# Life-size animatronic tyrannosaur for outdoor trails

**Who needs it**
- Woodland parks opening their first dinosaur trails. The first figures must be in front of visitors next season, and later ones must match them.
- 30 figures a year.

**What visitors see**
- A striding tyrannosaur about 8 m long that stays in one spot and looks alive from every side.
- Body rocks at least ±2.5°, neck nods ±8°, head turns ±15°, arms swing ±12°, tail swings ±12°.
- The jaw travels at least 25° and opens within 2 s. The eyes blink shut.
- Soft to the touch wherever someone can lean on it.

**Site**
- Outdoors all year; rain must run out again.
- Anchored with M16 anchors to a concrete pad of 2.5 × 1.5 m, under no more than 150 mm of soil.
- Mains stays in a separate control cabinet, which is another project. The figure gets 24 V DC, 1,000 W continuous, and nothing else.
- Visitors stand behind a barrier, but some climb it: a 250 N downward pull on snout, chin, arm or tail must break nothing.

**Transport and care**
- No section longer than 6 m or higher than 3.0 m on the lorry.
- At most 550 kg, lifted in by a small site crane.
- Duty: an 8-hour day, moving a quarter of the time, 200 days a year.
- Park staff reach every drive through a cover that needs a tool, without cutting the outside.
- Motors, bearings and switches are trade parts.

**Maker**
- A general fabrication shop with machining, sheet, tube, plastics, composites, rubber, textile and paint work, and regular suppliers of castings, forgings, springs, electronics and coatings.

**Design reasoning**

## What hangs ahead of the hips

A 250 N pull at the snout acts 3.57 m ahead of the hips and 1.97 m ahead of the neck's pivot. That gives 0.89 and 0.49 kN m. I estimate the weight's own moment at 2.07 kN m about the hips and 0.63 about the neck, to be confirmed by weighing. The hips must therefore hold 2.96 kN m.

| Choice | Taken | Why the others lose |
|---|---|---|
| Moving a joint | Gearmotor turning one way, crank and link | A gearmotor on the hip axis meets 1.31 kN m even after balancing, eleven times what a 120 N m worm box takes. Linear actuators are strong enough, but must reverse at limit switches, and a failed switch drives the joint into its stop. |
| Carrying the weight | Tension springs | The drive alone gives 1.95 kN m against 2.96. A counterweight at the rear end of the trunk's chords, 0.49 m behind the hips, needs 2,070 / (9.81 × 0.49) = 430 kg, which breaks the mass limit. |
| Outside | Moulded soft foam on hoops | Carved foam means sculpting thirty figures a year that must match. A hard laminate isn't soft. |
| Transport | Tail bolted on | In one piece it is 7.8 m long. |

## Standing in mid-stride

The feet are 1,425 mm apart lengthwise and 645 mm crosswise. Fixed legs of 88.9 × 4 pipe join a 160 × 80 × 5 box tube, the hip bridge. With the pull, the load's centre lies 2.96 / 2.9 = 1.0 m ahead of the hips, near the leading foot, so I let the leading leg carry everything: 2.96 kN m forward and 2.9 kN × 0.39 m = 1.1 kN m sideways, together 3.2 kN m. Over the pipe's 21,700 mm³ that is 146 MPa, within S235.

The trunk is a truss with chords 350 mm apart, pivoted on two 40 mm pillow blocks. The tail spine steps down from 80 × 80 × 4 to 30 × 30 × 2.5 tube. A pull at its end puts about 250 N × 0.59 m / 2,330 mm³ = 63 MPa into the last length.

## Springs that hold up the head

Each body spring has 10 mm wire, a 60 mm mean diameter and 26 coils, so 17.5 N/mm. Stretched 130 mm at a 0.452 m arm, the pair gives 2 × 17.5 × 130 × 0.452 = 2,060 N m. Over the stroke the stretch changes by ±25 mm, which leaves about 400 N m for the drive. The neck pair gives 2 × 5.2 × 192 × 0.305 = 610 N m.

A slack wire rope runs through each spring in case it breaks. Rubber buffers just past the travel hold trunk and neck while a spring is changed.

## Seven cranks

The swing is asin(crank / lever), so no controller can overrun it. Torque is least at half stroke. For the body: 150 W × 0.45 / 0.628 rad/s × 600/33 = 1,950 N m.

| Axis | Crank / lever, mm | Travel | Rated, N m | Needed, N m (estimate) |
|---|---|---|---|---|
| Body | 33 / 600 | ±3.2° | 1,950 | 420 |
| Neck | 65 / 350 | ±10.7° | 480 | 160 |
| Head | 65 / 180 | ±21° | 132 | 80 |
| Jaw | 40 / 150 | 31° | 90 | 60 |
| Eyelids | 10.2 / 20 | 61° | 1.2 | 0.5 |
| Arms | 33 / 120 | ±16° | 58 | 20 |
| Tail | 65 / 240 | ±15.7° | 212 | 120 |

The jaw's crank turns at 20 rpm, so the mouth opens in half a turn, 1.5 s. Self-locking worms replace brakes, and one home switch per crank parks each joint.

Head, jaw, arms and tail have 60 N m boxes with slip clutches. At half stroke a 250 N pull on the chin gives 250 × 0.81 = 203 N m and the clutch lets go at 179, so the jaw gives way and the worm survives. Body and neck have 120 N m boxes without a clutch.

## A hide that moves and drains

On trunk, neck, head, jaw, tail and legs the foam is 18 to 25 mm thick. Where neck and tail slide inside the trunk, its edge thins to 8 mm. Folded rubber gaiters close these gaps and roll as the joint turns. Belly, chin, snout and tail root have drains.

Side panels split along the centre plane, so they leave the mould sideways. Holes for teeth and claws are drilled afterwards in a jig, since the splayed ones would lock in the mould.

## What the main pieces are made of

At 30 a year steel gets no tools of its own. The hide does, because its surface must repeat.

| Pieces | Material | Process and what it asks |
|---|---|---|
| Base, legs, truss, neck, skull | S235; S355 for hip bridge and some skull bars | Tube sawn square or mitred, welded |
| Lugs, levers, motor plates | S235 plate | Laser-cut flat, all holes in one cut |
| Hoops | S235 flat bar 16 × 3 | Bent in one plane |
| Hip, neck, head, jaw and tail shafts | S355 | Turned; shoulders locate the bearings |
| Arm shaft | 42CrMo4 bright bar | Sawn, cross-drilled; preheated before its lever is welded on, as this steel cracks easily |
| Large cranks | 42CrMo4, 25 mm | Laser-cut, then reamed and tapped |
| Crank guards | Galvanised sheet 2.5 mm | Laser-cut, folded |
| Balance springs | Spring steel | Coiled with hooks |
| Hide, gums, tongue | Foam | Moulded with a clear draw |
| Gaiters, mouth webs | CR rubber 1.2 mm | Pressed |
| 62 teeth, claws, eyes, lids | Resin | Printed; three tooth sizes |

Base and leg frame stand in soil, so they are galvanised inside and out, with vents in closed tubes.

Bought: seven gearmotors, twelve housed bearings, M12 rod ends, inductive switches, boxes, glands and fasteners.

## Power up the trailing leg

A keyed socket sits 210 mm above the soil behind the right heel. Supply, return and signal cables run through the base, up the right leg pipe and through the hip bridge to a junction box over the belly hatch. A board there has one fuse per motor. Cables cross the hip, neck and head pivots in slack bows.

## Building and opening it

1. Weld and galvanise base and leg frame; bolt them together.
2. Weld and paint trunk, neck, skull, jaw and tail; bolt each drive into its frame, then hang the frames on their bearings.
3. Fit links and guards, and the springs last; wire it and run it bare.
4. Glue on hide, gaiters, mouth and teeth.
5. On site, lift by two M16 eye bolts in the back, anchor the base, bolt on the tail through its hatch and glue its gaiter.

Screwed hatches under belly and tail lead to the trunk's and tail's drives.

## Against the brief

| Target | Verdict |
|---|---|
| About 8 m long | Met: 7.8 m with the tail 10° to its left, 7.6 to 8.2 m over the tail's swing |
| Travels, blink | Met, as in the table; asked are ±2.5° of the body, ±8° of the neck, ±15° of the head, ±12° of arms and tail, and 25° of the jaw |
| Jaw opens in 2 s | Met by gearing: 1.5 s |
| Soft outside | Met on the hide; teeth and claws are hard, and whoever climbs the barrier can fall on them. They have to be cast in flexible polyurethane |
| Rain runs out | Drains fitted; to be tested |
| Outdoors all year | Not shown: wind load on legs and anchors has to be calculated, and the foam tested in sun and frost |
| Next season, 30 a year | Open until the moulds' lead time and the hours per figure are known |
| Pad, M16 anchors | Met: 2.21 × 1.25 m over the lugs on 2.5 × 1.5 m, six anchors. One claw of the right foot reaches about 60 mm past the pad's edge and lies on soil |
| Soil cover | Met: soles 112 mm above the pad, 150 allowed |
| 24 V, 1,000 W | Met at ratings: 680 W / 0.8 = 850 W. All motors at their current limit draw 1.7 kW for up to two seconds, more than the figure gets, so each limit has to come down close to its motor's rating |
| 250 N pull | Missed at the neck, the weak spot: (493 + 160) / 350 × 65 = 121 N m on a 120 N m box. A 55 mm crank makes it 103 N m and still nods ±9.0°. The rest is to be tested |
| Lorry | Met: 4.7 m long without the tail, against 6 m; 2.7 m high when level, just under 3.0 m if parked fully reared |
| 550 kg, crane | Estimated at 420 to 470 kg; to be weighed. With the tail off, the centre of mass comes close to the front eye bolt, 0.73 m ahead of the hips, and the figure could tip. That bolt has to go further forward, so that the centre lies between the two; the lift still needs a trial with a steadying strap |
| Duty | To be tested. Body spring hooks bend at 16 × 2,710 × 60 / (π × 10³) = 830 MPa at the full dip, before the bend's own stress rise, and at 560 fully reared. At 6 rpm and 400 hours a year that swing comes 144,000 times, so the hooks' fatigue life has to be worked out before release, and wire or hook changed if it falls short |
| Drives behind covers | Missed for head, jaw and eyelids: a seam must be slit and resealed. Each needs a screwed hatch, even if it shows on the face or throat. The tail's drive lies about 0.7 m in from its hatch, so that reach is to be tested |
| Trade parts | Met for motors, bearings and switches; balance springs are made to order, so spares ship with the figure |

At today's current limits the body and neck motors can also load their boxes beyond 120 N m for a moment. The head's and tail's clutches slip only at 95 and 115 N m, above their boxes' 60, so both have to be set lower. At its rating no motor overloads its box; the tail's comes closest, with 212 / 240 × 65 = 57 N m on 60. All four need a stall test at the lower limits before the first delivery.

None of the changes named here and in the table is made yet, and all of them hold up the release. Whether every joint still starts at the lower current limits is to be tested.

design.py (build123d, millimetres) builds the pieces and their assembly, and ends with product, the parts list, where each made piece names the folder of its shop programs. Its other words: bodies: what moves as one, the first standing still; joins: how the copies of a body hold; flexible: thin and springy; springs: their two ends; cables: drawn only; order: each copy with the way it comes from, and how far; show: about six seconds of the product at work; stands: false if it is held, hung or bolted down; mounted: what a wall, door or bench holds; slings: cloth or cord fast to two bodies; yearly: how many are made in a year; spec: the ratings, loads, sizes and flows of such a product; tools: tool points with their payload. Part 1 of 6:

FILE: design.py
"""Animatronic tyrannosaur: a welded steel skeleton with seven crank drives under a moulded foam hide."""

import math
from bisect import bisect
from collections import namedtuple
from dataclasses import dataclass
from functools import cache
from itertools import accumulate, pairwise

from build123d import *


# ---------------------------------------------------------------- axes
# The animal faces -y and its left is +x. The floor is the concrete pad; soil covers the base up to the soles.
SOLE = 112
HIP = Vector(0, 0, 1960)
NECK = Vector(0, -1600, 2030)
HEAD = Vector(0, -2330, 2260)
JAW = Vector(0, -2600, 2030)
EYE = Vector(204, -2885, 2380)
ARM = Vector(0, -1425, 1720)
TAIL = Vector(0, 700, 2040)
JAW_DIP = 38  # the lower lip's slope with the mouth open as drawn
TAIL_TURN = -10  # the tail stands swung to the left
JAW_PLACE = Pos(JAW) * Rot(JAW_DIP, 0, 0)
TAIL_PLACE = Pos(TAIL) * Rot(0, 0, TAIL_TURN)

# ---------------------------------------------------------------- the hide's sections
# A section is seen from the side as a line from (y0, z0) to (y1, z1). It is centred on x and is 2 x half wide at the share mid of that line;
# n0 and n1 say how full its two ends are (2 is an ellipse), and the side panels end at the share seam.
Row = namedtuple("Row", "y0 z0 y1 z1 x half mid n0 n1 seam", defaults=(0.5, 2, 2, 1))
LIP = 8


@dataclass(eq=False)
class Hide:
    rows: list
    wall: float
    step: float  # length of the shortest scale
    count: int  # scales round one side
    folds: tuple = ()  # strokes on the outside only
    forms: tuple = ()  # strokes that the inside follows too
    lips: tuple = ()  # the y of each end that slides over its neighbour
    sag: float = 0.9  # scales are smaller where the hide bends by more than this
    level_rim: bool = False
    rim_draft: float = 0  # by how much a level rim falls toward the inside


def upright(y, top, bottom, half, widest, n0=2, n1=2, seam=None, x=0):
    share = lambda z: (top - z) / (top - bottom)
    return Row(y, top, y, bottom, x, half, share(widest), n0, n1, 1 if seam is None else share(seam))


def level(z, front, back, x, half, n=2):
    return Row(front, z, back, z, x, half, 0.5, n, n)


def slanted(y, z, deep, half, slope):
    dy, dz = deep * math.cos(math.radians(slope)), deep * math.sin(math.radians(slope))
    return Row(y - dy, z + dz, y + dy, z - dz, 0, half)


# A stroke swells or sinks the hide along a line: (half width, height, pitch of its beads, points as (y, z) or (x, y, z)). It holds for both sides.
TRUNK_FOLDS = [
    (165, 66, 0, [(-1400, 2150), (-1415, 2000), (-1422, 1850)]),  # shoulder
    (150, 26, 0, [(-1425, 1800)]),
    (170, 24, 0, [(-1330, 2360), (-1390, 2250)]),  # shoulder blade
    (70, 14, 110, [(0, 560, 2410), (0, 150, 2495), (0, -430, 2562), (0, -1240, 2594), (0, -1480, 2578)]),  # backbone
    (44, -17, 0, [(-795, 2420), (-715, 2190), (-700, 1950), (-765, 1720)]),  # folds of the flank
    (44, -17, 0, [(-905, 2400), (-820, 2180), (-795, 1950), (-815, 1790)]),
    (44, -17, 0, [(-1020, 2420), (-925, 2175), (-895, 1940), (-880, 1850)]),
    (44, -16, 0, [(-1110, 2400), (-1015, 2170), (-985, 1990)]),
    (46, -16, 0, [(-1200, 2380), (-1100, 2130), (-1045, 1875), (-890, 1750)]),
    (46, -16, 0, [(-1265, 2260), (-1205, 2000), (-1120, 1775), (-920, 1670)]),
    (50, 18, 0, [(-850, 2380), (-768, 2180), (-748, 1950)]),
    (50, 18, 0, [(-960, 2390), (-872, 2180), (-845, 1950)]),
    (60, 18, 0, [(-1225, 2310), (-1152, 2060), (-1085, 1825), (-905, 1712)]),
    (60, 20, 0, [(-1270, 1960), (-1180, 1730), (-1020, 1630), (-780, 1650), (-630, 1775)]),
    (48, -12, 0, [(-1275, 1800), (-1170, 1630), (-1000, 1570), (-760, 1585), (-560, 1640)]),
    (34, 13, 0, [(-1518, 2400), (-1548, 2150), (-1552, 1900)]),  # fold before the shoulder
    (36, -12, 0, [(-640, 1615), (-860, 1555), (-1030, 1530)]),  # creases of the belly
    (30, -9, 0, [(-1130, 1720), (-1020, 1610), (-925, 1570)]),
    *((26, -6, 0, [(0, y, 2590), (110, y + 15, 2560), (220, y + 50, 2480)]) for y in (-1340, -1410, -1480)),  # wrinkles of the withers
]
NECK_FOLDS = [
    (48, 20, 0, [(-2330, 2530), (-2145, 2410), (-2015, 2255), (-1890, 2080)]),  # slanting folds
    (48, 24, 0, [(-2310, 2415), (-2155, 2305), (-2015, 2175)]),
    (46, 22, 0, [(-2300, 2310), (-2135, 2212)]),
    (44, 13, 0, [(-2290, 2600), (-2080, 2470), (-1950, 2320)]),
    (28, -11, 0, [(-2400, 2505), (-2160, 2362), (-2020, 2215)]),
    (28, -11, 0, [(-2420, 2410), (-2290, 2352), (-2090, 2215)]),
    (26, -9, 0, [(-2420, 2280), (-2270, 2220)]),
    (52, 22, 0, [(-2290, 2150), (-2090, 2130), (-1935, 2035), (-1760, 1885)]),  # roll over the throat
    (30, -11, 0, [(-2140, 2005), (-2270, 1965), (-2380, 1895)]),  # hanging throat
    (55, 14, 0, [(-2080, 1960), (-2230, 1915)]),
    (32, -11, 0, [(-1790, 2440), (-1720, 2245), (-1685, 2040), (-1640, 1840)]),  # upright folds before the shoulder
    (32, -11, 0, [(-1960, 2430), (-1855, 2215), (-1780, 2010), (-1715, 1880)]),
    (42, 17, 0, [(-1880, 2440), (-1788, 2230), (-1732, 2025), (-1690, 1880)]),
    (40, 15, 0, [(-1990, 2370), (-1905, 2205), (-1835, 2050)]),
    (22, -6, 0, [(-1680, 2420), (-1665, 2150), (-1635, 1930)]),
    (24, -7, 0, [(215, -2110, 1885), (120, -2155, 1836), (40, -2175, 1825)]),  # creases of the throat
    (36, -9, 0, [(50, -2060, 1805), (67, -1885, 1705), (70, -1730, 1595)]),
    (34, -6, 0, [(305, -1745, 1790), (265, -1660, 1680), (185, -1650, 1595)]),
    (34, -6, 0, [(300, -1920, 1920), (255, -1860, 1785), (170, -1820, 1690)]),
    *((20, -5, 0, [(20, y, z), (130, y + 90, z - 45), (215, y + 220, z - 150)]) for y, z in ((-2390, 2680), (-2290, 2678), (-2190, 2658))),  # wrinkles of the crest
]
SKULL_HOLLOWS = [
    (72, -24, 0, [(-2905, 2370), (-2925, 2270)]),  # orbit
    (66, -34, 0, [(-2700, 2465), (-2665, 2380), (-2665, 2300)]),  # temple
    (118, -24, 0, [(-3185, 2150), (-3290, 2105), (-3370, 2085)]),  # cheek
]
NOSTRIL = [(108, -3485, 2212), (88, -3520, 2212), (92, -3560, 2185), (120, -3570, 2145), (140, -3535, 2145), (135, -3495, 2178)]
SKULL_FOLDS = [
    (72, 58, 0, [(208, -2835, 2448), (182, -2875, 2462), (176, -2930, 2447), (182, -2995, 2402)]),  # brow
    (44, 24, 60, [(172, -2840, 2474), (160, -2900, 2466), (146, -2960, 2446), (138, -2990, 2438)]),
    (24, 12, 0, [(-2850, 2225), (-2920, 2206), (-2987, 2230), (-3015, 2300), (-3010, 2350)]),  # rim of the orbit
    (30, -9, 0, [(-3136, 2100), (-3122, 2250), (-3270, 2200), (-3420, 2135), (-3400, 2040)]),  # edge of the cheek
    (52, 24, 0, [(170, -3040, 2390), (175, -3095, 2335)]),
    (44, 20, 52, [(195, -2770, 2490), (265, -2780, 2365), (285, -2805, 2255)]),  # bar behind the eye
    (32, 17, 52, [(165, -2720, 2535), (210, -2635, 2520), (260, -2585, 2440), (290, -2570, 2345), (305, -2620, 2245)]),  # rim of the temple
    (56, 17, 0, [(-3035, 2340), (-3055, 2250), (-3005, 2170), (-2865, 2165)]),  # bar before the eye
    (70, 14, 0, [(-2580, 2175), (-2740, 2120), (-2940, 2095)]),  # cheekbone
    (40, 24, 52, [(165, -3125, 2315), (155, -3220, 2270), (150, -3350, 2228), (158, -3440, 2175), (172, -3480, 2110), (187, -3475, 2055)]),  # beaded ridge
    (66, 17, 52, [(35, -3020, 2478), (35, -3150, 2372), (35, -3230, 2328), (35, -3350, 2296), (30, -3470, 2264)]),  # plates on the nose
    (22, 15, 0, NOSTRIL + NOSTRIL[:1]),
    (16, 7, 0, [(156, -3490, 2140), (140, -3558, 2115), (112, -3595, 2125)]),
    (26, -14, 0, [(117, -3515, 2188), (114, -3540, 2172)]),
    (44, 14, 60, [(-2490, 2168), (-2640, 2118), (-2790, 2052), (-3050, 2032), (-3150, 1998), (-3230, 1950), (-3350, 1900), (-3570, 1854), (-3660, 1838), (-3725, 1836)]),  # lip scales
    *((14, -5, 0, line) for line in (  # creases of the snout
        [(-3225, 2171), (-3247, 2055)], [(-3310, 2140), (-3334, 2020)], [(-3372, 2130), (-3411, 2030)], [(-3533, 2063), (-3480, 1986)], [(-3593, 2054), (-3537, 2003), (-3488, 1953)],
        [(-3570, 2100), (-3604, 2027), (-3627, 1930)], [(25, -3660, 2121), (96, -3633, 2105), (134, -3600, 2076)], [(40, -3685, 2080), (113, -3658, 2012), (128, -3650, 1940)])),
    (18, 6, 0, [(-2860, 2320), (-2915, 2308), (-2975, 2325)]),  # bags under the eye
    (18, 6, 0, [(-2865, 2275), (-2920, 2265), (-2985, 2290)]),
    (15, -5, 0, [(-2780, 2150), (-2886, 2180), (-2990, 2175)]),  # wrinkles of the cheekbone
    (15, -5, 0, [(-2810, 2112), (-2916, 2138), (-3040, 2145)]),
    (26, -6, 0, [(-2480, 2570), (-2570, 2610)]),  # the neck's folds run out on the nape
    (36, 10, 0, [(-2440, 2470), (-2540, 2515)]),
    (36, 10, 0, [(-2440, 2360), (-2510, 2390)]),
]
JAW_FOLDS = [
    (50, 14, 68, [(70, -12), (-80, 14), (-310, 4), (-490, 22), (-610, 20), (-750, 2), (-910, -12), (-1060, -26), (-1105, -30)]),  # lip scales
    (44, 12, 0, [(112, 2)]),  # corner of the mouth
    (26, -6, 0, [(30, -85), (-120, -62), (-320, -62), (-520, -40), (-760, -58), (-980, -78)]),
    (130, 12, 0, [(-70, -170), (-260, -175)]),  # jaw muscle
]
TAIL_FOLDS = [(80, -7, 0, [(y, 150), (y + 40, -200)]) for y in (330, 550, 770, 990)]
RIGHT_LEG_FOLDS = [
    (70, -12, 0, [(400, -305, 2145), (490, -160, 1815), (515, 5, 1585), (505, 150, 1350)]),  # between the muscles of the thigh
    (130, 16, 0, [(440, -300, 1780), (480, -140, 1330)]),
    (60, -10, 0, [(505, 330, 980), (455, 540, 760), (440, 680, 560)]),  # tendon of the heel
    (70, 10, 62, [(320, 470, 625), (322, 535, 520), (335, 555, 440)]),  # plates on the instep
]
LEFT_LEG_FOLDS = [
    (70, -12, 0, [(440, -250, 2150), (505, -380, 1800), (510, -640, 1450)]),
    (60, -10, 0, [(450, -640, 1050), (425, -620, 780), (430, -620, 560)]),
    (60, -10, 0, [(180, -640, 1050), (195, -620, 780), (182, -620, 560)]),
    (70, 10, 62, [(305, -829, 690), (305, -850, 500), (305, -860, 440)]),  # plates on the instep
]

# y, top, bottom, half width, height of the widest line, fullness above and below, height of the seam
TRUNK_HIDE = Hide([upright(*r) for r in (
    (700, 2370, 1710, 250, 2050, 2.5, 2.3, 1775),
    (450, 2440, 1590, 285, 2050, 2.5, 2.1, 1735),
    (150, 2495, 1430, 315, 2040, 2.4, 2.0, 1735),
    (-50, 2522, 1305, 335, 2020, 2.3, 2.0, 1735),
    (-250, 2545, 1258, 365, 2000, 2.2, 1.9, 1675),
    (-430, 2562, 1295, 400, 1970, 2.1, 1.8, 1545),
    (-560, 2570, 1375, 440, 1950, 2.0, 2.0, 1520),
    (-780, 2580, 1385, 485, 1930, 1.9, 2.2, 1520),
    (-1020, 2586, 1400, 470, 1940, 1.9, 2.2, 1530),
    (-1240, 2594, 1430, 420, 1970, 1.9, 2.3, 1550),
    (-1400, 2584, 1475, 398, 2000, 1.9, 2.4, 1590),
    (-1520, 2568, 1505, 385, 2020, 2.0, 2.4, 1660),
    (-1600, 2545, 1525, 376, 2030, 2.0, 2.3, 1730),
)], 25, 16, 22, TRUNK_FOLDS, sag=1.4, lips=(TAIL.Y, NECK.Y))
NECK_HIDE = Hide([upright(*r) for r in (
    (-1490, 2510, 1543, 348, 2030, 2.0, 2.3, 1700),
    (-1600, 2530, 1541, 362, 2030, 2.0, 2.3, 1740),
    (-1700, 2528, 1572, 358, 2050, 2.0, 2.3, 1820),
    (-1850, 2558, 1672, 342, 2110, 2.0, 2.3, 1950),
    (-2000, 2608, 1785, 326, 2170, 2.1, 2.4, 2060),
    (-2160, 2652, 1822, 312, 2200, 2.2, 2.5, 2105),
    (-2330, 2682, 1832, 300, 2200, 2.3, 2.5, 2100),
    (-2400, 2679, 1837, 291, 2200, 2.3, 2.5, 2080),
    (-2470, 2649, 1856, 265, 2200, 2.2, 2.4, 2060),
    (-2530, 2612, 1880, 223, 2200, 2.1, 2.2, 2050),
)], 22, 14, 22, NECK_FOLDS, sag=1.1, lips=(-1490, -2530))
SKULL_HIDE = Hide([upright(*r) for r in (
    (-2440, 2686, 1830, 297, 2200, 2.3, 2.5, 2150),
    (-2520, 2668, 1850, 308, 2170, 2.2, 2.5, 2132),
    (-2640, 2615, 1960, 308, 2150, 2.3, 2.5, 2084),
    (-2790, 2545, 1930, 298, 2100, 2.6, 2.8, 2022),
    (-2930, 2515, 1940, 272, 2090, 2.5, 3.0, 2014),
    (-3050, 2462, 1930, 246, 2080, 2.3, 3.0, 2004),
    (-3150, 2372, 1890, 230, 2040, 2.5, 3.0, 1962),
    (-3230, 2328, 1840, 221, 1990, 2.6, 3.0, 1912),
    (-3350, 2296, 1790, 208, 1940, 2.6, 3.0, 1866),
    (-3470, 2264, 1765, 193, 1915, 2.6, 3.0, 1842),
    (-3570, 2208, 1750, 168, 1900, 2.5, 3.0, 1826),
    (-3650, 2136, 1750, 130, 1895, 2.4, 2.8, 1813),
    (-3705, 2052, 1765, 80, 1895, 2.3, 2.5, 1808),
    (-3728, 1992, 1770, 38, 1890, 2.2, 2.4, 1809),
    (-3735, 1945, 1780, 0, 1885, 2.0, 2.3, 1812),
)], 20, 8, 26, SKULL_FOLDS, SKULL_HOLLOWS, sag=0.8, lips=(-2440,), level_rim=True)
# The jaw is drawn level about its hinge, from the chin up to the lip.
JAW_HIDE = Hide([upright(*r) for r in (
    (155, -65, 160, 305, 5, 2.6, 3, 8),
    (95, -175, 150, 312, -15, 2.7, 3, 28),
    (20, -270, 140, 312, -35, 2.6, 3, 54),
    (-80, -332, 130, 302, -45, 2.4, 3, 62),
    (-190, -340, 120, 286, -55, 2.4, 3, 48),
    (-310, -312, 110, 260, -50, 2.4, 3, 38),
    (-490, -254, 115, 204, -30, 2.4, 3, 52),
    (-610, -234, 110, 173, -30, 2.4, 3, 50),
    (-750, -218, 92, 155, -45, 2.4, 3, 32),
    (-910, -216, 78, 139, -55, 2.4, 3, 18),
    (-1020, -196, 62, 118, -58, 2.4, 3, 6),
    (-1080, -152, 48, 86, -52, 2.3, 3, 0),
    (-1110, -100, 36, 46, -40, 2.2, 2.5, -4),
    (-1119, -62, 24, 0, -25, 2.0, 2, -7),
)], 18, 10, 14, JAW_FOLDS, level_rim=True, rim_draft=3)
# The tail is drawn about its own axis; the last figure is its sweep to the left
TAIL_HIDE = Hide([upright(y, top, bottom, half, (top + bottom) / 2 + half / 24, n, n - 0.2, x=x) for y, top, bottom, half, n, x in (
    (-80, 298, -298, 219, 2.45, 0),
    (0, 315, -315, 235, 2.5, 0),
    (90, 302, -298, 224, 2.45, 3),
    (450, 250, -250, 192, 2.3, 52),
    (1000, 180, -215, 156, 2.2, 175),
    (1700, 95, -200, 116, 2.2, 370),
    (2500, 10, -190, 78, 2.2, 640),
    (3200, -25, -135, 46, 2.2, 920),
    (3560, -20, -66, 20, 2.2, 1085),
    (3600, -32, -44, 0, 2.2, 1104),
)], 22, 26, 18, TAIL_FOLDS, sag=1.5)
# z, front, back, x of the middle, half width
ANKLE_R = 122
RIGHT_FOOT, LEFT_FOOT = Vector(-340, 680, SOLE), Vector(305, -745, SOLE)
RIGHT_LEG_HIDE = Hide([level(z, RIGHT_FOOT.Y - ANKLE_R, RIGHT_FOOT.Y + ANKLE_R, RIGHT_FOOT.X, ANKLE_R) for z in (SOLE, 370)] + [level(*r) for r in (
    (520, 535, 812, -322, 120),
    (640, 460, 785, -318, 122),
    (800, 290, 650, -340, 128),
    (980, 40, 540, -350, 158),
    (1160, -100, 450, -355, 168),
    (1380, -265, 400, -345, 185),
    (1600, -380, 400, -325, 188),
    (1820, -420, 410, -305, 200),
    (2050, -420, 370, -275, 205),
    (2250, -390, 270, -235, 185),
    (2380, -330, 130, -195, 130),
    (2450, -250, -10, -165, 60),
    (2470, -190, -80, -155, 0),
)], 22, 20, 15, RIGHT_LEG_FOLDS, sag=1.5)
LEFT_LEG_HIDE = Hide([level(z, LEFT_FOOT.Y - ANKLE_R, LEFT_FOOT.Y + ANKLE_R, LEFT_FOOT.X, ANKLE_R) for z in (SOLE, 370)] + [level(*r) for r in (
    (500, -850, -555, 305, 128),
    (640, -830, -500, 305, 134),
    (840, -830, -535, 308, 122),
    (1030, -920, -500, 315, 146),
    (1260, -1025, -430, 325, 172),
    (1460, -1030, -210, 335, 185),
    (1660, -860, 100, 335, 195),
    (1860, -640, 270, 315, 200),
    (2060, -560, 320, 280, 205),
    (2250, -440, 250, 235, 185),
    (2380, -340, 130, 195, 130),
    (2450, -250, -10, 165, 60),
    (2470, -190, -80, 155, 0),
)], 22, 20, 15, LEFT_LEG_FOLDS, sag=1.5)
# y and z of the middle, half depth, half width, slope of the section; the arms are drawn about x = 0 and stand at ARM_X
ARM_X = 402
SHOULDER_ROWS = [(ARM.Y, 1817, 14, 60, 0), (ARM.Y, 1805, 48, 68, 0), (ARM.Y, 1775, 81, 74, 0), (ARM.Y, ARM.Z, 98, 76, 0)]
LEFT_PALM, RIGHT_PALM = (-1678, 1150, 34, 82, 6), (-1765, 1250, 34, 82, 20)
RIGHT_ARM_HIDE = Hide([slanted(*r) for r in (
    *SHOULDER_ROWS,
    (-1425, 1600, 90, 76, 0),
    (-1415, 1490, 74, 70, 8),
    (-1435, 1410, 76, 68, 45),
    (-1530, 1376, 66, 64, 76),
    (-1640, 1346, 50, 56, 72),
    (-1720, 1312, 50, 68, 48),
    RIGHT_PALM,
)], 0, 12, 10, [(22, -4, 0, line) for line in ([(-1500, 1470), (-1440, 1440)], [(-1510, 1535), (-1420, 1520)], [(-1640, 1400), (-1615, 1310)], [(-1680, 1385), (-1650, 1295)])])  # creases of elbow and wrist
LEFT_ARM_HIDE = Hide([slanted(*r) for r in (
    *SHOULDER_ROWS,
    (-1420, 1600, 92, 76, 0),
    (-1405, 1490, 78, 70, 6),
    (-1428, 1400, 76, 66, 32),
    (-1510, 1332, 62, 60, 50),
    (-1590, 1276, 48, 52, 52),
    (-1655, 1220, 48, 64, 34),
    LEFT_PALM,
)], 0, 12, 10, [(22, -4, 0, line) for line in ([(-1495, 1455), (-1430, 1430)], [(-1500, 1530), (-1410, 1515)], [(-1610, 1325), (-1555, 1250)], [(-1642, 1298), (-1585, 1228)])])

# The fold of skin under the skull, over which the jaw slides
GULLET_HIDE = Hide([upright(*r) for r in (
    (-2470, 2560, 1842, 279, 2200, 2, 2.4, 2060),
    (-2520, 2500, 1815, 270, 2160, 2, 2.4, 2060),
    (-2590, 2400, 1802, 262, 2100, 2, 2.4, 2050),
    (-2640, 2400, 1806, 256, 2080, 2, 2.4, 2000),
)], 10, 14, 30, lips=(-2470,))
FINGER_ROWS = [(0, 0, 27, 26, 0), (-5, -45, 27, 25, -4), (2, -88, 24, 23, -20), (20, -122, 19, 19, -40)]
FINGER_PITCH = 53
# The dewclaw hangs from the inside of each shin
DEWCLAW_ROWS = [(0, 0, 6, 10, 0), (-6, -40, 17, 23, 0), (-18, -90, 22, 26, 8), (-34, -140, 20, 22, 12), (-41, -180, 18, 18, 6)]
DEWCLAWS = [Pos(194, -762, 590) * Rot(0, 0, -60), Pos(-198, 640, 570) * Rot(0, 0, 90)]
TOE_SPREAD = 33
TOE_ROWS = [(0, 262, 50), (0.08, 235, 54), (0.17, 165, 56), (0.3, 118, 56), (0.48, 98, 54), (0.6, 96, 58), (0.74, 80, 50), (0.88, 80, 52), (1, 64, 36)]  # share of the length, height, half width
LONG_TOE, SHORT_TOE = 500, 420
LEFT_TOE_OUT, RIGHT_TOE_OUT = 3, -30
HATCH = (-1050, -600)  # the belly's service hatch
TAIL_HATCH = (80, 350, 125)  # from, to and half width of the hatch under the tail's flange
DRAIN_D, DRAIN, CHIN_DRAIN, TAIL_DRAIN = 10, (0, -250, 1258), (-1070, -990), (10, 50)
KNEE_SEAM = 1150
HIP_WINDOW = (285, 210)  # where the bridge passes the flank, under the thigh
SHOULDER_R, SHOULDER_X = 101, 348
PALATE_BACK, FLOOR_BACK, GUM, GUM_DEPTH, FLOOR_DISH = -2700, -130, 28, 42, 22
TONGUE_ROWS = [(-265, 40, 70), (-330, 78, 104), (-450, 76, 104), (-600, 66, 90), (-750, 60, 74), (-850, 52, 56), (-895, 40, 34), (-905, 28, 14)]  # y, height, half width
TOOTH_SIZES = {"L": (90, 14.5), "M": (72, 13.5), "S": (54, 11.5)}  # length, radius
UPPER_TEETH, UPPER_PITCH, UPPER_SPLAY = "SSSMMLLLMLLMMMSS", 46.5, 12  # from the front backward
LOWER_TEETH, LOWER_PITCH = "MSMMMMMMMSMMMSS", 42
TOOTH_ROOT, HAND_ROOT, FOOT_ROOT = (12, 32), (14, 28), (24, 70)  # diameter and depth
SKIN_T, HEM, GAITER_DEPTH, WEB_PLEATS = 1.2, 25, 84, 5
WEB_STATIONS = [(-3030, -335), (-2900, -262), (-2800, -195), (-2750, -160), (PALATE_BACK, FLOOR_BACK)]  # y on the palate and on the mouth's floor
WEB_END, THROAT_WEB_HALF = (232, Vector(0, -2570, 2125), Vector(0, -2570, 2060)), 218
HIP_GAITER_Z = (2080, 2130, 2180, 2230, 2280, 2325, 2365, 2400, 2425, 2450)
EYE_R, GAZE = 40, -10

# ---------------------------------------------------------------- lofting the hide


def blend(rows, step):
    """Rows at even steps, on curves that pass through the given ones and never overshoot them."""
    steps = [math.hypot(max(math.dist(a[:2], b[:2]), math.dist(a[2:4], b[2:4])), b.half - a.half) for a, b in pairwise(rows)]
    rates = [[(v - u) / h for u, v in zip(a, b)] for (a, b), h in zip(pairwise(rows), steps)]
    slopes = [rates[0], *([2 * p * q / (p + q) if p * q > 0 else 0 for p, q in zip(a, b)] for a, b in pairwise(rates)), rates[-1]]
    run, count, out = [0, *accumulate(steps)], round(sum(steps) / step), []
    for i in range(count):
        k = bisect(run, i * run[-1] / count) - 1
        t, h = (i * run[-1] / count - run[k]) / steps[k], steps[k]
        out.append(Row(*(a + t * t * (3 - 2 * t) * (b - a) + t * (1 - t) * h * ((1 - t) * p - t * q)
                         for a, b, p, q in zip(rows[k], rows[k + 1], slopes[k], slopes[k + 1]))))
    return out + [rows[-1]]


def relief(strokes, x, y, z):
    """How far the strokes lift the hide at a point."""
    lift = 0
    for width, height, bead, line in strokes:
        here, near, along, run = (abs(x), y, z)[-len(line[0]):], width, 0, 0
        for a, b in pairwise(line if len(line) > 1 else line * 2):
            length = math.dist(a, b)
            t = min(max(sum((h - p) * (q - p) for h, p, q in zip(here, a, b)) / (length ** 2 or 1), 0), 1)
            off = math.dist(here, [p + (q - p) * t for p, q in zip(a, b)])
            if off < near:
                near, along = off, run + t * length
            run += length
        fades = run > 3 * width and line[0] != line[-1]
        swell = min(0.2 + 1.2 * abs(math.sin(math.pi * along / bead)), 1) if bead else min(0.3 + min(along, run - along) / (2 * width), 1) if fades else 1
        lift += height * swell * (1 - (near / width) ** (4 if bead else 2)) ** 2
    return lift


def half_section(row, side, count, strokes=(), belly=False):
    """Evenly spaced points on one side of a section, from its first edge to the seam, or on the belly from the seam onward."""
    first, span = complex(row.y0, row.z0), complex(row.y1 - row.y0, row.z1 - row.z0)
    depth, fine = abs(span), []
    for k in range(181):
        across, down = math.sin(math.radians(k)) * (k < 180), -math.cos(math.radians(k))
        n, reach = (row.n0, row.mid) if k < 90 else (row.n1, 1 - row.mid)
        size = (across ** n + abs(down) ** n) ** (1 / n)
        fine.append(complex(row.half * across / size, depth * (row.mid + reach * down / size)))
    if row.seam < 1:
        k = bisect([p.imag for p in fine], depth * row.seam)
        seam = fine[k - 1] + (fine[k] - fine[k - 1]) * (depth * row.seam - fine[k - 1].imag) / (fine[k] - fine[k - 1]).imag
        fine = [seam, *fine[k:]] if belly else [*fine[:k], seam]
    strokes = [s for s in strokes if min(p[-2] for p in s[3]) - s[0] < max(row.y0, row.y1) and min(row.y0, row.y1) < max(p[-2] for p in s[3]) + s[0]]
    run, points = [0, *accumulate(abs(b - a) for a, b in pairwise(fine))], []
    placed = lambda p: (row.x + side * p.real, (first + span * p.imag / depth).real, (first + span * p.imag / depth).imag)
    for i in range(count + 1):
        k = bisect(run, min(run[-1] * i / count, run[-1] - 1e-6)) - 1
        way = (fine[k + 1] - fine[k]) / (run[k + 1] - run[k])
        p = fine[-1] if i == count else fine[k] + way * (run[-1] * i / count - run[k])
        p += (way * -1j if p.real else -1j * way.real) * relief(strokes, *placed(p)) * min(row.half / 60, 1)
        points.append(placed(p))
    return points


def thinned(points, sag):
    """Those of the points that keep a line within sag of them all."""
    a, b = points[0], points[-1]
    length = math.dist(a, b)
    offs = [math.dist(p, a) ** 2 - (sum((h - u) * (v - u) for h, u, v in zip(p, a, b)) / length) ** 2 for p in points]
    if max(offs) < sag ** 2:
        return [a, b]
    k = offs.index(max(offs))
    return thinned(points[:k + 1], sag)[:-1] + thinned(points[k:], sag)


@cache
def lining_rows(hide):
    """The sections of the room inside a hide. The wall thins to a lip where it slides over its neighbour."""
    rows, out = blend(hide.rows, hide.step), []
    for k, r in enumerate(rows):
        a, b = rows[max(k - 1, 0)], rows[min(k + 1, len(rows) - 1)]
        wall = min([hide.wall, *(LIP + abs(r.y0 - y) / 8 for y in hide.lips)])
        first, last = complex(r.y0, r.z0), complex(r.y1, r.z1)
        depth = abs(last - first)
        way = (last - first) / depth
        moves = [complex(b.y0 - a.y0, b.z0 - a.z0) / way, complex(b.y1 - a.y1, b.z1 - a.z1) / way]
        moves.append(complex(abs(b.half - a.half) + abs(b.x - a.x), sum(moves).imag / 2))
        top, bottom, flank = (wall * min(abs(m) / abs(m.imag), 3) for m in moves)
        if r.half - flank > 8 and depth - top - bottom > 16:
            first, last, share = first + way * top, last - way * bottom, lambda f: (f * depth - top) / (depth - top - bottom)
            seam = min(share(r.seam - hide.rim_draft / depth), 0.98) if hide.level_rim else r.seam
            out.append(Row(first.real, first.imag, last.real, last.imag, r.x, r.half - flank, min(max(share(r.mid), 0.1), 0.9), r.n0, r.n1, seam))
    out = [r for k, r in enumerate(out[:-1]) if k % (2 if min(k, len(out) - k) < 9 else 4) == 0] + out[-1:]
    for k in (0, -1):
        if not rows[k].half:
            out[k] = out[k]._replace(half=0)
    return out


@cache
def outside(hide, side):
    """The outer sections of a panel: side 1 or -1, or 0 for the belly between the two seams."""
    whole = lambda points: points if side else points + [(-x, y, z) for x, y, z in points[-2::-1]]

    def kept(rings):
        k = len(rings) // 2
        share = k / (len(rings) - 1)
        if len(rings) == 2 or all(math.dist(p, [u + (v - u) * share for u, v in zip(a, b)]) < hide.sag for a, p, b in zip(rings[0], rings[k], rings[-1])):
            return [rings[0]]
        return kept(rings[:k + 1]) + kept(rings[k:])

    count = hide.count if side else hide.count // 3
    fine = [half_section(r, side or 1, count * 8, [*hide.forms, *hide.folds], not side) for r in blend(hide.rows, hide.step)]
    fine = [ring for k in range(0, len(fine) - 1, 4) for ring in kept(fine[k:k + 5])] + fine[-1:]
    return [whole([p for k in range(0, count * 8, 8) for p in thinned(ring[k:k + 9], hide.sag)[:-1]] + ring[-1:]) for ring in fine]


@cache
def inside(hide, side):
    """The inner sections of that panel."""
    rings = [half_section(r, side or 1, max(hide.count // 2, 7) if side else 4, hide.forms, not side) for r in lining_rows(hide)]
    return [ring if side else ring + [(-x, y, z) for x, y, z in ring[-2::-1]] for ring in rings]


def band(a, b):
    """Triangles between two lines of points. Their edges are short, and link crest to crest and furrow to furrow."""
    def headings(line):
        return [[(v - u) / math.dist(p, q) for u, v in zip(p, q)] for p, q in zip(line[:1] + line[:-1], line[1:] + line[-1:])]

    on_a, on_b, cost = headings(a), headings(b), {(-1, 0): 0}
    before = lambda i, k: min((i - 1, k), (i, k - 1), key=lambda c: cost.get(c, math.inf))
    for i in range(len(a)):
        for k in range(len(b)):
            cost[i, k] = cost[before(i, k)] + math.dist(a[i], b[k]) ** 1.5 * (0.1 + math.dist(on_a[i], on_b[k]))
    out = []
    while i or k:
        h, j = before(i, k)
        out.append((a[h], a[i] if h < i else b[k], b[j]))
        i, k = h, j
    return out


def panel_faces(outer, inner):
    """Outside, inside, the two ends and the two rims of a panel."""
    faces = [t for a, b in pairwise(outer) for t in band(a, b)] + [t for a, b in pairwise(inner) for t in band(b, a)]
    edges = [([r[k] for r in outer], [r[k] for r in inner]) for k in (0, -1)]
    for a, b in ((inner[0], outer[0]), (outer[-1], inner[-1]), edges[0], edges[1][::-1]):
        flat = a in (inner[0], outer[-1]) or len({p[0] for p in a + b}) == 1
        faces += [a + b[::-1]] if flat else band(a, b)
    return faces


def ring_faces(rings):
    """The faces of a solid lofted through closed sections."""
    return [rings[0][::-1], *(t for a, b in pairwise(rings) for t in band(a + a[:1], b + b[:1])), rings[-1]]


def rings_of(rows, count, strokes=()):
    return [half_section(r, 1, count, strokes) + half_section(r, -1, count, strokes)[-2 if r.seam == 1 else -1:0:-1] for r in rows]


def sewn(faces):
    return Solid(Shell([Face(Wire.make_polygon(corners)) for corners in faces]))


def panel(hide, side, low=-math.inf, high=math.inf, axis=1):
    """A panel of a hide, or the length of it between the sections nearest to two values of y (axis 1) or z (axis 2)."""
    outer, inner = outside(hide, side), inside(hide, side)
    shared = sorted({r[0][axis] for r in outer} & {r[0][axis] for r in inner})
    low, high = (v if math.isinf(v) else min(shared, key=lambda s: abs(s - v)) for v in (low, high))
    return sewn(panel_faces(*([r for r in rings if low <= r[0][axis] <= high] for rings in (outer, inner))))


@cache
def envelope(hide, front, back, gap):
    """The outer form of an upright hide between two values of y, without its furrows and with a gap all round."""
    rows = [r._replace(z0=r.z0 + gap, z1=r.z1 - gap, half=r.half + gap, seam=1) for r in blend(hide.rows, 3 * hide.step) if front <= r.y0 <= back]
    return sewn(ring_faces(rings_of(rows, 24, [s for s in hide.folds if s[1] > 0])))


def trimmed(shape, *tools):
    return max(shape.cut(*tools).solids(), key=lambda s: s.volume)


def between(rings, axis, value):
    """The section that lies at a value of y (axis 1) or z (axis 2)."""
    a, b = next((a, b) for a, b in pairwise(rings) if (a[0][axis] - value) * (b[0][axis] - value) <= 0)
    share = (value - a[0][axis]) / (b[0][axis] - a[0][axis])
    return [tuple(u + (v - u) * share for u, v in zip(p, q)) for p, q in zip(a, b)]


def lip_at(hide, y):
    return between(inside(hide, 1), 1, y)[-1]


def row_at(hide, axis, value):
    """The row of a hide at a value of y (axis 1) or z (axis 2)."""
    return Row(*between([[r] for r in blend(hide.rows, hide.step)], axis - 1, value)[0])


def reach_of(row, x, y, z):
    """How far out a point lies in a section: 0 at its middle, 1 on the hide."""
    share = ((y - row.y0) * (row.y1 - row.y0) + (z - row.z0) * (row.z1 - row.z0)) / math.dist(row[:2], row[2:4]) ** 2 - row.mid
    n, reach = (row.n0, row.mid) if share < 0 else (row.n1, 1 - row.mid)
    return (abs((x - row.x) / row.half) ** n + abs(share / reach) ** n) ** (1 / n)


def onto(row, point):
    """The place on the hide that lies on the line from a section's middle through a point."""
    middle = Vector(row.x, row.y0 + (row.y1 - row.y0) * row.mid, row.z0 + (row.z1 - row.z0) * row.mid)
    return middle + (point - middle) / reach_of(row, *point)


def skin(grid):
    """A thin sheet through lines of points."""
    def lift(i, k):
        ways = [(b - a).normalized() for a, b in pairwise(grid[i][max(k - 1, 0):k + 2])]
        across, along = sum(ways, Vector()) / len(ways), grid[min(i + 1, len(grid) - 1)][k] - grid[max(i - 1, 0)][k]
        return across.cross(along).normalized() * (SKIN_T / 2 / across.length)

    rings = [[tuple(p + lift(i, k) * s) for s in SIDES for k, p in list(enumerate(line))[::s]] for i, line in enumerate(grid)]
    quads = [(a[k - 1], a[k], b[k], b[k - 1]) if k < len(a) / 2 else (a[k], b[k], b[k - 1], a[k - 1]) for a, b in pairwise(rings) for k in range(len(a))]
    quads += [(end[k], end[k + 1], end[-k - 2], end[-k - 1]) for end in (rings[0][::-1], rings[-1]) for k in range(len(end) // 2 - 1)]
    return sewn([t for a, b, c, d in quads for t in ((a, b, c), (a, c, d))])


def pleated(a, b, way, pleats):
    """A zigzag from a to b that is 1.4 times as long as their distance."""
    return [a + (b - a) * (k / (2 * pleats)) + way * ((b - a).length / (2 * pleats) * (k % 2)) for k in range(2 * pleats + 1)]


# ---------------------------------------------------------------- kinds of steelwork and of bought units
X, Y, Z = Vector(1, 0, 0), Vector(0, 1, 0), Vector(0, 0, 1)
SIDES = (1, -1)
UP, DOWN = (Align.CENTER, Align.CENTER, Align.MIN), (Align.CENTER, Align.CENTER, Align.MAX)


def spot(origin, z, x=None):
    return Plane(Vector(origin), x_dir=x, z_dir=z).location


def side_plane(x):
    """For a plate drawn in (y, z), with its thickness toward +x."""
    return spot((x, 0, 0), X, Y)


def cross_plane(y):
    """For a plate drawn in (x, z), with its thickness toward -y."""
    return spot((0, y, 0), -Y, X)


def oblong(u0, v0, u1, v1):
    return [(u0, v0), (u1, v0), (u1, v1), (u0, v1)]


def pattern(u, v, du, dv, d):
    return sorted({(u + i * du / 2, v + k * dv / 2, d) for i in SIDES for k in SIDES})


class Bar:
    """Stock sawn to lie from a to b. section: (width, height, wall), (diameter, wall) or (diameter,). Its ends are cut square to the ways in ends."""

    def __init__(self, section, a, b, ends=(None, None), across=X, copies=(Pos(),), holes=(), end_thread=0, tapped_ends=(0, 1)):
        a, b = Vector(a), Vector(b)
        self.section, self.length, self.way = section, (b - a).length, (b - a).normalized()
        plane = Plane(a, x_dir=across - self.way * across.dot(self.way), z_dir=self.way)
        own = lambda v: Vector(v.dot(plane.x_dir), v.dot(plane.y_dir), v.dot(plane.z_dir))
        self.ends = [Z if n is None else own(n) / own(n).Z for n in ends]
        self.holes = [(own(Vector(at) - a), own(along), d, depth) for at, along, d, depth in holes]
        self.places, self.end_thread = [shift * plane.location for shift in copies], end_thread
        self.tapped_ends = [(Z * (k * self.length), Z * (1 - 2 * k)) for k in tapped_ends]


def mitred(section, points, first=Z, last=Z):
    """The lengths of a cranked member, mitred to each other."""
    ways = [(Vector(b) - Vector(a)).normalized() for a, b in pairwise(points)]
    cuts = [first, *(u + v for u, v in pairwise(ways)), last]
    return [Bar(section, a, b, ends) for (a, b), ends in zip(pairwise(points), pairwise(cuts))]


class Plate:
    """A laser-cut plate. outline: (u, v) or (u, v, corner radius); holes and taps: (u, v, diameter). It takes the holes of the drives that it carries."""

    def __init__(self, thickness, places, outline, holes=(), taps=(), drives=()):
        self.thickness, self.places, self.outline = thickness, places, outline
        own = lambda spots: [(*tuple((places[0].inverse() * at).position)[:2], d) for at, d in spots]
        self.holes = [*holes, *(h for drive in drives for h in own(drive.holes))]
        self.taps = [*taps, *(t for drive in drives for t in own(drive.taps))]


def hooked(bars, x, wire, outer, active_coils):
    """Sizes and places of a pair of close-wound springs that are stretched between two bars."""
    a, b = (Vector(0, p.position.Y, p.position.Z) for p in bars.places)
    way, beyond = (b - a).normalized(), (bars.section[0] + wire) / 2
    sizes = dict(wire=wire, outer=outer, active_coils=active_coils, free_length=active_coils * wire + 2 * (outer - wire), fitted_length=round((b - a).length + 2 * beyond))
    return sizes, [spot(a - way * beyond + X * (s * x), way, X.cross(way)) for s in SIDES]


def rounded_path(corners, radius):
    """For each corner of a path of complex points: where its bend begins and ends, its angle and its radius."""
    bends = []
    for a, b, c in zip(corners, corners[1:], corners[2:]):
        turn = (c - b) / (b - a)
        angle = math.atan2(turn.imag, turn.real)
        room = (min(abs(b - a), abs(c - b)) / 2 - 3) / math.tan(abs(angle) / 2)
        r = next((r for r in (radius, 30, 10) if r <= room), 4)
        back = r * math.tan(abs(angle) / 2)
        bends.append((b - (b - a) / abs(b - a) * back, b + (c - b) / abs(c - b) * back, angle, r))
    return bends


class Rib:
    """A contour hoop of flat bar, or half of one, along the inside of a hide at one station. Its legs run to the points start and end on the frame.
    along: the panel that it follows; then: one that it goes on into; legs: whether each leaves the hide upright, level, or at the panel's edge."""

    def __init__(self, hide, station, start, end, along=1, then=None, legs=("upright", "upright"), axis=1, place=Pos(), pair=True):
        rings = inside(hide, along)
        if then is not None:
            rings = [a + (b[-2::-1] if then else b[1:5]) for a, b in zip(rings, inside(hide, then))]
        edges = [[complex(p[0], p[3 - axis]) for p in between(rings, axis, station + s * RIB_W / 2)] for s in SIDES]
        start, end = complex(*start), complex(*end)
        wall = [min(p, q, key=lambda v: abs(v - (start + end) / 2)) for p, q in zip(*edges)]
        for foot, leg in zip((start, end), legs):
            if leg != "edge":
                offs = [(p - foot).real if leg == "upright" else (p - foot).imag for p in wall]
                k = next(k for k in range(1, len(wall)) if offs[k - 1] * offs[k] <= 0)
                wall = [wall[k] + (wall[k - 1] - wall[k]) * offs[k] / (offs[k] - offs[k - 1]), *wall[k:]]
            wall.reverse()
        self.corners = [start, wall[0]]
        for p, q in pairwise(wall[1:]):
            turn = (q - p) / (p - self.corners[-1])
            if min(abs(p - self.corners[-1]), abs(p - wall[-1])) > 20 and abs(turn.imag) > 0.06 * abs(turn):
                self.corners.append(p)
        self.corners += [wall[-1], end]
        self.bends = rounded_path(self.corners, RIB_BEND)
        own = cross_plane(station) if axis == 1 else Pos(0, 0, station)
        self.places = [place * own, place * own * Rot(0, 180, 0)][:1 + pair]
        self.station, self.taps = station, []

    def strut_spots(self, z):
        """The tips of a pair of level struts, lapped on the hoop's front edge."""
        x = max(a.real + (b - a).real * (z - a.imag) / (b - a).imag for a, b in pairwise(self.corners) if (a.imag - z) * (b.imag - z) < 0)
        return [spot((s * round(x + RIB_T / 2), self.station - RIB_W / 2, z), -Y, X * s) for s in SIDES]

    def tap_near(self, x):
        """Taps the hoop for a hatch screw, in the flat of its lower half that is nearest to x, and gives the places of that hole's outer mouth."""
        flats = [(a[1], b[0]) for a, b in pairwise(self.bends) if a[1].imag < self.corners[-1].imag]
        a, b = min(flats, key=lambda flat: abs(sum(flat).real / 2 - x))
        out = (b - a) / abs(b - a) * 1j
        at = (a + b) / 2 + out * RIB_T / 2
        self.taps.append(spot((at.real, at.imag, 0), (out.real, out.imag, 0)))
        return [p * self.taps[-1] for p in self.places]


# A housed ball bearing: bore, height of its middle, length, bolt centres, width, foot, housing and inner ring diameters, ring's reach inward and outward, bolt
Unit = namedtuple("Unit", "bore height length centres width foot housing ring inward outward bolt flanged", defaults=(False,))
UCP204 = Unit(20, 33.3, 127, 95, 38, 14, 64, 30, 12.7, 18.3, 10)
UCP206 = Unit(30, 42.9, 165, 121, 48, 17, 82, 41, 15.9, 22.2, 14)
UCP208 = Unit(40, 49.2, 184, 137, 54, 18, 96, 52, 19, 30.2, 14)
UCFL205 = Unit(25, 16, 130, 99, 68, 13, 68, 35, 14.3, 19.8, 14, True)
UCFL206 = Unit(30, 18, 148, 117, 80, 13, 80, 41, 15.9, 22.2, 14, True)


class Bearings:
    """The two bearings of an axis, collars outward, bolted through seats of a thickness."""

    def __init__(self, unit, middle, axis, apart, base, seat):
        self.unit, self.apart, self.shaft = unit, apart, spot(middle, axis)
        self.places = [spot(middle + axis * (s * apart / 2), axis * s, (axis * s).cross(base)) for s in SIDES]
        foot = Pos(0, 0, -unit.height) if unit.flanged else Pos(0, -unit.height, 0) * Rot(-90, 0, 0)
        feet = [p * foot * Pos(s * unit.centres / 2, 0, 0) for p in self.places for s in SIDES]
        self.bolts = [p * Pos(0, 0, unit.foot) * Rot(0, 0, 30) for p in feet]
        self.nuts = [p * Pos(0, 0, -seat) * Rot(180, 0, 0) for p in feet]
        self.set_screws = [p * spot((0, unit.bore / 2 + 6, unit.outward - 4.5), Y) for p in self.places]


# Heights in a crank drive, from the face of its motor plate
MOTOR_PLATE, CRANK_Z, CRANK_T, SPACER, BALL_W, LEVER_T = 6, 9, 25, 6, 16, 8
PIN_Z = CRANK_Z + CRANK_T
LINK_Z = PIN_Z + SPACER + BALL_W / 2
LINK, LINK_ROD, ROD_END = 240, 180, 50
OUTPUT_D, KEY, KEY_HEIGHT, KEY_LENGTH, MOTOR_BOLTS, MOTOR_PILOT = 25, 8, 7, CRANK_T, 70, 50
# A worm gearbox: centre distance, length along the worm, width, depth, and the height of the slip clutch on its back
Gearbox = namedtuple("Gearbox", "centres long wide deep clutch")
SIZE_40, SIZE_50 = Gearbox(40, 100, 120, 64, 14), Gearbox(50, 120, 144, 80, 0)  # good for 60 and 120 N m
MOTOR_D, SPUR_STAGE, MOTOR_SOCKET = 69, 35, 20
MOTOR_LENGTHS = {150: 130, 120: 120, 100: 110, 50: 80}  # by watts
SWITCH_AT, SWITCH_SCREWS, SWITCH_SEAT, LEAD_AT, LEAD_HOLE = 42, 18, 3, 72, 14
COUPLING_D, COUPLING_LENGTH, COUPLING_HEIGHT, COUPLING_AT = 10, 60, 8, 30
GUARD_Z, GUARD_T, GUARD_FOOT, GUARD_NECK, GUARD_SCREWS = 72, 2.5, 24, 70, 44
LARGE_GUARD, SMALL_GUARD, GUARD_BEND, GUARD_HOLE, GUARD_SCREW_AT = 88, 62, 2.5, 6, 15
SPACER_D, SPACER_BORE = 18, 12.2
KEY_SPOT = Pos(OUTPUT_D / 2 - 0.5, 0, CRANK_Z + CRANK_T / 2)
CrankArm = namedtuple("CrankArm", "thickness hub boss bore pin screw screw_way keyway")
LARGE_ARM, SMALL_ARM, SMALL_ARM_Z = CrankArm(CRANK_T, 23, 15, OUTPUT_D, 12, 6, (-1, 0, 0), 15.8), CrankArm(8, 9, 6, 6, 4, 4, (0, 1, 0), 0), 4
HEXAGONS = {6: (10, 4, 5.2, 7), 8: (13, 5.3, 6.8, 9), 10: (16, 6.4, 8.4, 11.4), 12: (18, 7.5, 10.8, 14.4), 14: (21, 8.8, 12.8, 17), 16: (24, 10, 14.8, 19.6)}  # flats, head, nut, lock nut


class Drive:
    """A crank and link that rock a lever. face: where the motor plate's face cuts the axis; middle: the lever's way at half stroke; pose: its angle from there as drawn."""

    def __init__(self, face, axis, middle, lever, crank, toward, motor_way, watts, pose=0, link=LINK):
        self.axis, self.watts, self.crank, self.lever = axis, watts, crank, lever
        self.centre = face + middle * math.sqrt(lever ** 2 - crank ** 2) + toward * link
        self.pin = face + middle.rotate(Axis((0, 0, 0), axis), pose) * lever
        gap, way = (self.pin - self.centre).length, (self.pin - self.centre).normalized()
        along = (gap ** 2 + crank ** 2 - link ** 2) / (2 * gap)
        self.crank_pin = self.centre + way * along + axis.cross(way) * math.sqrt(crank ** 2 - along ** 2)
        self.motor, self.guard = spot(self.centre, axis, motor_way), spot(self.centre, axis, toward)
        self.output = spot(self.centre, axis, self.crank_pin - self.centre)
        self.pins = [spot(self.crank_pin, axis, self.pin - self.crank_pin), spot(self.pin, axis, self.crank_pin - self.pin)]


class WormDrive(Drive):
    """One of the six large drives, with the places of its bolts, home switch, plugs and guard. Where room is short, the motor's socket stands on its side."""

    def __init__(self, *sizes, pose=0, box=SIZE_40, side_socket=True):
        super().__init__(*sizes, pose)
        reach = LARGE_GUARD if self.crank > 40 else SMALL_GUARD
        self.box, self.worm = box, (box.centres, -MOTOR_PLATE - box.deep / 2 - 3.5)
        self.end = box.long / 2 + SPUR_STAGE + MOTOR_LENGTHS[self.watts]
        self.socket = Pos(self.end - 20, *self.worm) * spot((0, 0, -MOTOR_D / 2), -Z) if side_socket else spot((self.end, *self.worm), X)
        self.bolts = [self.motor * Pos(u, v, 0) for u, v, _ in pattern(0, 0, MOTOR_BOLTS, MOTOR_BOLTS, 0)]
        self.switch = self.motor * Rot(0, 0, -90) * Pos(SWITCH_AT, 0, 0)
        self.switch_screws = [self.switch * Pos(0, s * SWITCH_SCREWS / 2, SWITCH_SEAT) for s in SIDES]
        self.guard_screws = [self.guard * Pos(reach + GUARD_SCREW_AT, s * GUARD_SCREWS / 2, GUARD_T) for s in SIDES]
        self.plug = self.motor * self.socket * Pos(0, 0, MOTOR_SOCKET)
        self.coupling = self.motor * Pos(0, -box.long / 2 - COUPLING_HEIGHT, -COUPLING_AT)
        self.holes = [(self.motor, MOTOR_PILOT + 0.5), (self.motor * Pos(0, -LEAD_AT, 0), LEAD_HOLE), *((p, 9) for p in self.bolts)]
        self.taps = [*((p, 3) for p in self.switch_screws), *((p, 5) for p in self.guard_screws)]


def tooth_row(hide, sizes, pitch, way, place=Pos(), splay=0):
    """Size and place of each tooth, along the gum from the front. Teeth point up (way 1) or down, curve backward, and along the sides splay outward."""
    line = [Vector(ring[-1]) for ring in inside(hide, 1)[::-1]]
    run, out = [0, *accumulate((b - a).length for a, b in pairwise(line))], []
    at = lambda s: line[k := bisect(run, s) - 1] + (line[k + 1] - line[k]) * ((s - run[k]) / (run[k + 1] - run[k]))
    for i, size in enumerate(sizes):
        s = (i + 0.5) * pitch
        p = at(s) + Z.cross(at(s + 15) - at(s - 15)).normalized() * (GUM / 2 + 1)
        out += [(size, place * spot((side * round(p.X), round(p.Y), round(lip_at(hide, p.Y)[2])), Z * way, X * way) * Rot(0, side * way * splay * min(i / 6, 1), 0)) for side in SIDES]
    return out


# ---------------------------------------------------------------- base and legs
# Base and leg frame stand in soil: each is hot-dip galvanised inside and out after welding, then painted. Every closed tube has a vent at both ends.
BASE_TUBE, RAIL_TUBE, BASE_X, BASE_FRONT, BASE_BACK, BEARERS_APART = (80, 80, 3), (40, 80, 3), 540, -1300, 900, 310
BASE_TOP, SEAT_T, FOOT_T, FOOT_BOLTS, VENT = 80, 8, 10, (240, 180), 12
FOOT_TOP, BEARER_HALF = BASE_TOP + SEAT_T + FOOT_T, BASE_X - RAIL_TUBE[0] / 2
CABLE_HOLE, BRIDGE_WALL = 40, 5
FEET = [Pos(f.X, f.Y, 0) for f in (LEFT_FOOT, RIGHT_FOOT)]
BASE_RAIL = Bar(RAIL_TUBE, (0, BASE_FRONT, 40), (0, BASE_BACK, 40), copies=[Pos(s * BASE_X, 0, 0) for s in SIDES])
BASE_BEARER = Bar(BASE_TUBE, (-BEARER_HALF, 0, 40), (BEARER_HALF, 0, 40), across=Y, copies=[Pos(0, f.Y + s * BEARERS_APART / 2, 0) for f in (LEFT_FOOT, RIGHT_FOOT) for s in SIDES],
                  holes=[((RIGHT_FOOT.X, -40, 40), Y, CABLE_HOLE, 96), *(((s * (BEARER_HALF - 20), 0, BASE_TOP), -Z, VENT, 88) for s in SIDES)])
BASE_END = Bar((40, 40, 3), (-BEARER_HALF, 0, 40), (BEARER_HALF, 0, 40), across=Y, copies=[Pos(0, BASE_FRONT + 30, 0)], holes=[((s * (BEARER_HALF - 20), 0, 60), -Z, VENT, 48) for s in SIDES])
ANCHOR_LUG = Plate(8, [spot((s * (BASE_X + RAIL_TUBE[0] / 2), y, 0), Z, X * s) for s in SIDES for y in (BASE_FRONT + 60, LEFT_FOOT.Y, RIGHT_FOOT.Y)],
                   [(0, -45), (65, -35, 20), (65, 35, 20), (0, 45)], [(32, 0, 18)])  # for M16 anchors
RAIL_CAP = Plate(3, [Pos(s * BASE_X, 0, 40) * cross_plane(y) for s in SIDES for y in (BASE_FRONT, BASE_BACK + 3)], [(*p, 5) for p in oblong(-19, -39, 19, 39)], pattern(0, 0, 0, 54, VENT))
FOOT_HOLES = [*pattern(0, 0, *FOOT_BOLTS, 18), (0, 0, CABLE_HOLE)]
FOOT_SEAT = Plate(SEAT_T, [f * Pos(0, 0, BASE_TOP) for f in FEET], oblong(-155, -150, 155, 150), FOOT_HOLES)
FOOT_PLATE = Plate(FOOT_T, [f * Pos(0, 0, BASE_TOP + SEAT_T) for f in FEET], [(*p, 20) for p in oblong(-150, -125, 150, 125)], FOOT_HOLES)
FOOT_BOLT_SPOTS = [f * Pos(u, v, 0) for f in FEET for u, v, _ in FOOT_HOLES[:4]]
LEG_PIPE, PIPE_R = (88.9, 4), 44.45
BRIDGE_Z, BRIDGE_HALF, CABLE_X = 1810, 465, -245
LEFT_LEG = [(LEFT_FOOT.X, LEFT_FOOT.Y, FOOT_TOP), (LEFT_FOOT.X, LEFT_FOOT.Y, 700), (368, -725, 1245), (390, 0, BRIDGE_Z - 40)]
RIGHT_LEG = [(RIGHT_FOOT.X, RIGHT_FOOT.Y, FOOT_TOP), (RIGHT_FOOT.X, RIGHT_FOOT.Y, 570), (-350, 130, 1150), (-385, 0, BRIDGE_Z - 40)]
LEFT_ANKLE, LEFT_SHIN, LEFT_FEMUR = mitred(LEG_PIPE, LEFT_LEG)
RIGHT_ANKLE, RIGHT_SHIN, RIGHT_FEMUR = mitred(LEG_PIPE, RIGHT_LEG)
GUSSET = Plate(8, [f * Rot(0, 0, a) * Pos(0, 0, FOOT_TOP) * cross_plane(4) for f in FEET for a in (45, 135, 225, 315)], [(PIPE_R, 0), (100, 0), (100, 60), (56, 150), (PIPE_R, 150)])
HIP_BRIDGE = Bar((160, 80, BRIDGE_WALL), (-BRIDGE_HALF, 0, BRIDGE_Z), (BRIDGE_HALF, 0, BRIDGE_Z), (None, X.rotate(Axis.Z, 15)), across=Y,
                 holes=[((CABLE_X, -80, BRIDGE_Z), Y, CABLE_HOLE, 10), *((leg[-1], Z, CABLE_HOLE, 10) for leg in (LEFT_LEG, RIGHT_LEG))])
HIP_BEARINGS = Bearings(UCP208, HIP, X, 370, -Z, 10)
HIP_SEAT_Z = HIP.Z - UCP208.height - 10

HIP_SIDES = [Pos(s * HIP_BEARINGS.apart / 2, 0, 0) for s in SIDES]
PEDESTAL = Bar(BASE_TUBE, (0, 0, BRIDGE_Z + 40), (0, 0, HIP_SEAT_Z), copies=HIP_SIDES, holes=[((s * 40, 0, BRIDGE_Z + 65 + s * 10), X * -s, VENT, 8) for s in SIDES])
HIP_SEAT = Plate(10, [p * Pos(0, 0, HIP_SEAT_Z) for p in HIP_SIDES], oblong(-42, -96, 42, 96), pattern(0, 0, 0, UCP208.centres, 15))


def leg_rib(hide, column, side, z):
    """A hoop under one panel of a leg, whose ends lap on the column."""
    a, b = next((Vector(a), Vector(b)) for a, b in pairwise(column) if a[2] < z < b[2])
    lean = (b - a) / (b - a).Z
    middle = a + lean * (z - a.Z)
    way, feet = lean.normalized(), []
    for y in (-HOOP_GAP / 2, HOOP_GAP / 2):
        along, flat = lambda h: y * way.Y + h * way.Z, 1 - way.X ** 2
        wall = lambda h: (side * way.X * along(h) + math.sqrt(along(h) ** 2 + flat * (PIPE_R ** 2 - y * y - h * h))) / flat
        feet.append((middle.X + side * (max(map(wall, range(-RIB_W // 2, RIB_W // 2 + 1))) + RIB_T / 2), middle.Y + y))
    return Rib(hide, z, *feet, side, axis=2, pair=False)


def thigh_bow(hide, side, z, front, back):
    """The corners of a tube that is welded across a thigh's stay and follows the inside of its hide."""
    x = STAY_FOOT.X + THIGH_STAY.way.X / THIGH_STAY.way.Z * (z - STAY_FOOT.Z) + (STAY_TUBE[0] + BOW_TUBE[0]) / 2 / THIGH_STAY.way.Z
    wall = lambda y: between([[p] for p in between(inside(hide, side), 2, z)], 1, y)[0][0] - side * BOW_TUBE[0] / 2
    return [complex(wall(front), front), complex(side * x, front / 3), complex(side * x, back / 3), complex(wall(back), back)]


RIB_W, RIB_T, RIB_BEND, HOOP_GAP = 16, 3, 120, 24
LEG_RIBS = [*(leg_rib(LEFT_LEG_HIDE, LEFT_LEG, 1, z) for z in (1100, 1480)), *(leg_rib(RIGHT_LEG_HIDE, RIGHT_LEG, -1, z) for z in (1000, 1480)),
            leg_rib(LEFT_LEG_HIDE, LEFT_LEG, -1, 1290), leg_rib(RIGHT_LEG_HIDE, RIGHT_LEG, 1, 1290)]
# A stay on each end of the bridge carries two bows, to which the top of the thigh is glued.
STAY_TUBE, STAY_FOOT, STAY_TOP, BOW_TUBE, BOW_Z = (30, 30, 2), Vector(448, 0, BRIDGE_Z + 40), Vector(364, 0, 2250), (20, 2), (1900, 2230)
THIGH_STAY = Bar(STAY_TUBE, STAY_FOOT, STAY_TOP, (Z, Z), copies=[Pos(), Rot(0, 0, 180)], holes=[(STAY_FOOT + (STAY_TOP - STAY_FOOT) / 20 - Y * 15, Y, 10, 36)])
THIGH_BOWS = [thigh_bow(LEFT_LEG_HIDE, 1, BOW_Z[0], -390, 190), thigh_bow(LEFT_LEG_HIDE, 1, BOW_Z[1], -240, 140),
              thigh_bow(RIGHT_LEG_HIDE, -1, BOW_Z[0], -270, 330), thigh_bow(RIGHT_LEG_HIDE, -1, BOW_Z[1], -210, 160)]

# ---------------------------------------------------------------- trunk
TUBE, CHORD_X, LOW_CHORD, TOP_CHORD, BAY = (40, 40, 2), 110, 1900, 2250, 400
TRUSS_IN, TRUSS_OUT = CHORD_X - 20, CHORD_X + 20
NECK_BEARINGS = Bearings(UCP206, NECK, X, 330, Y, 10)
TRUSS_FRONT = NECK.Y + UCP206.height + 10
STATIONS = [TRUSS_FRONT + 20 + k * BAY for k in range(6)]
CHORD = Bar((40, 40, 2.5), (0, TRUSS_FRONT, 0), (0, STATIONS[-1] + 20, 0), copies=[Pos(s * CHORD_X, 0, z) for z in (LOW_CHORD, TOP_CHORD) for s in SIDES])
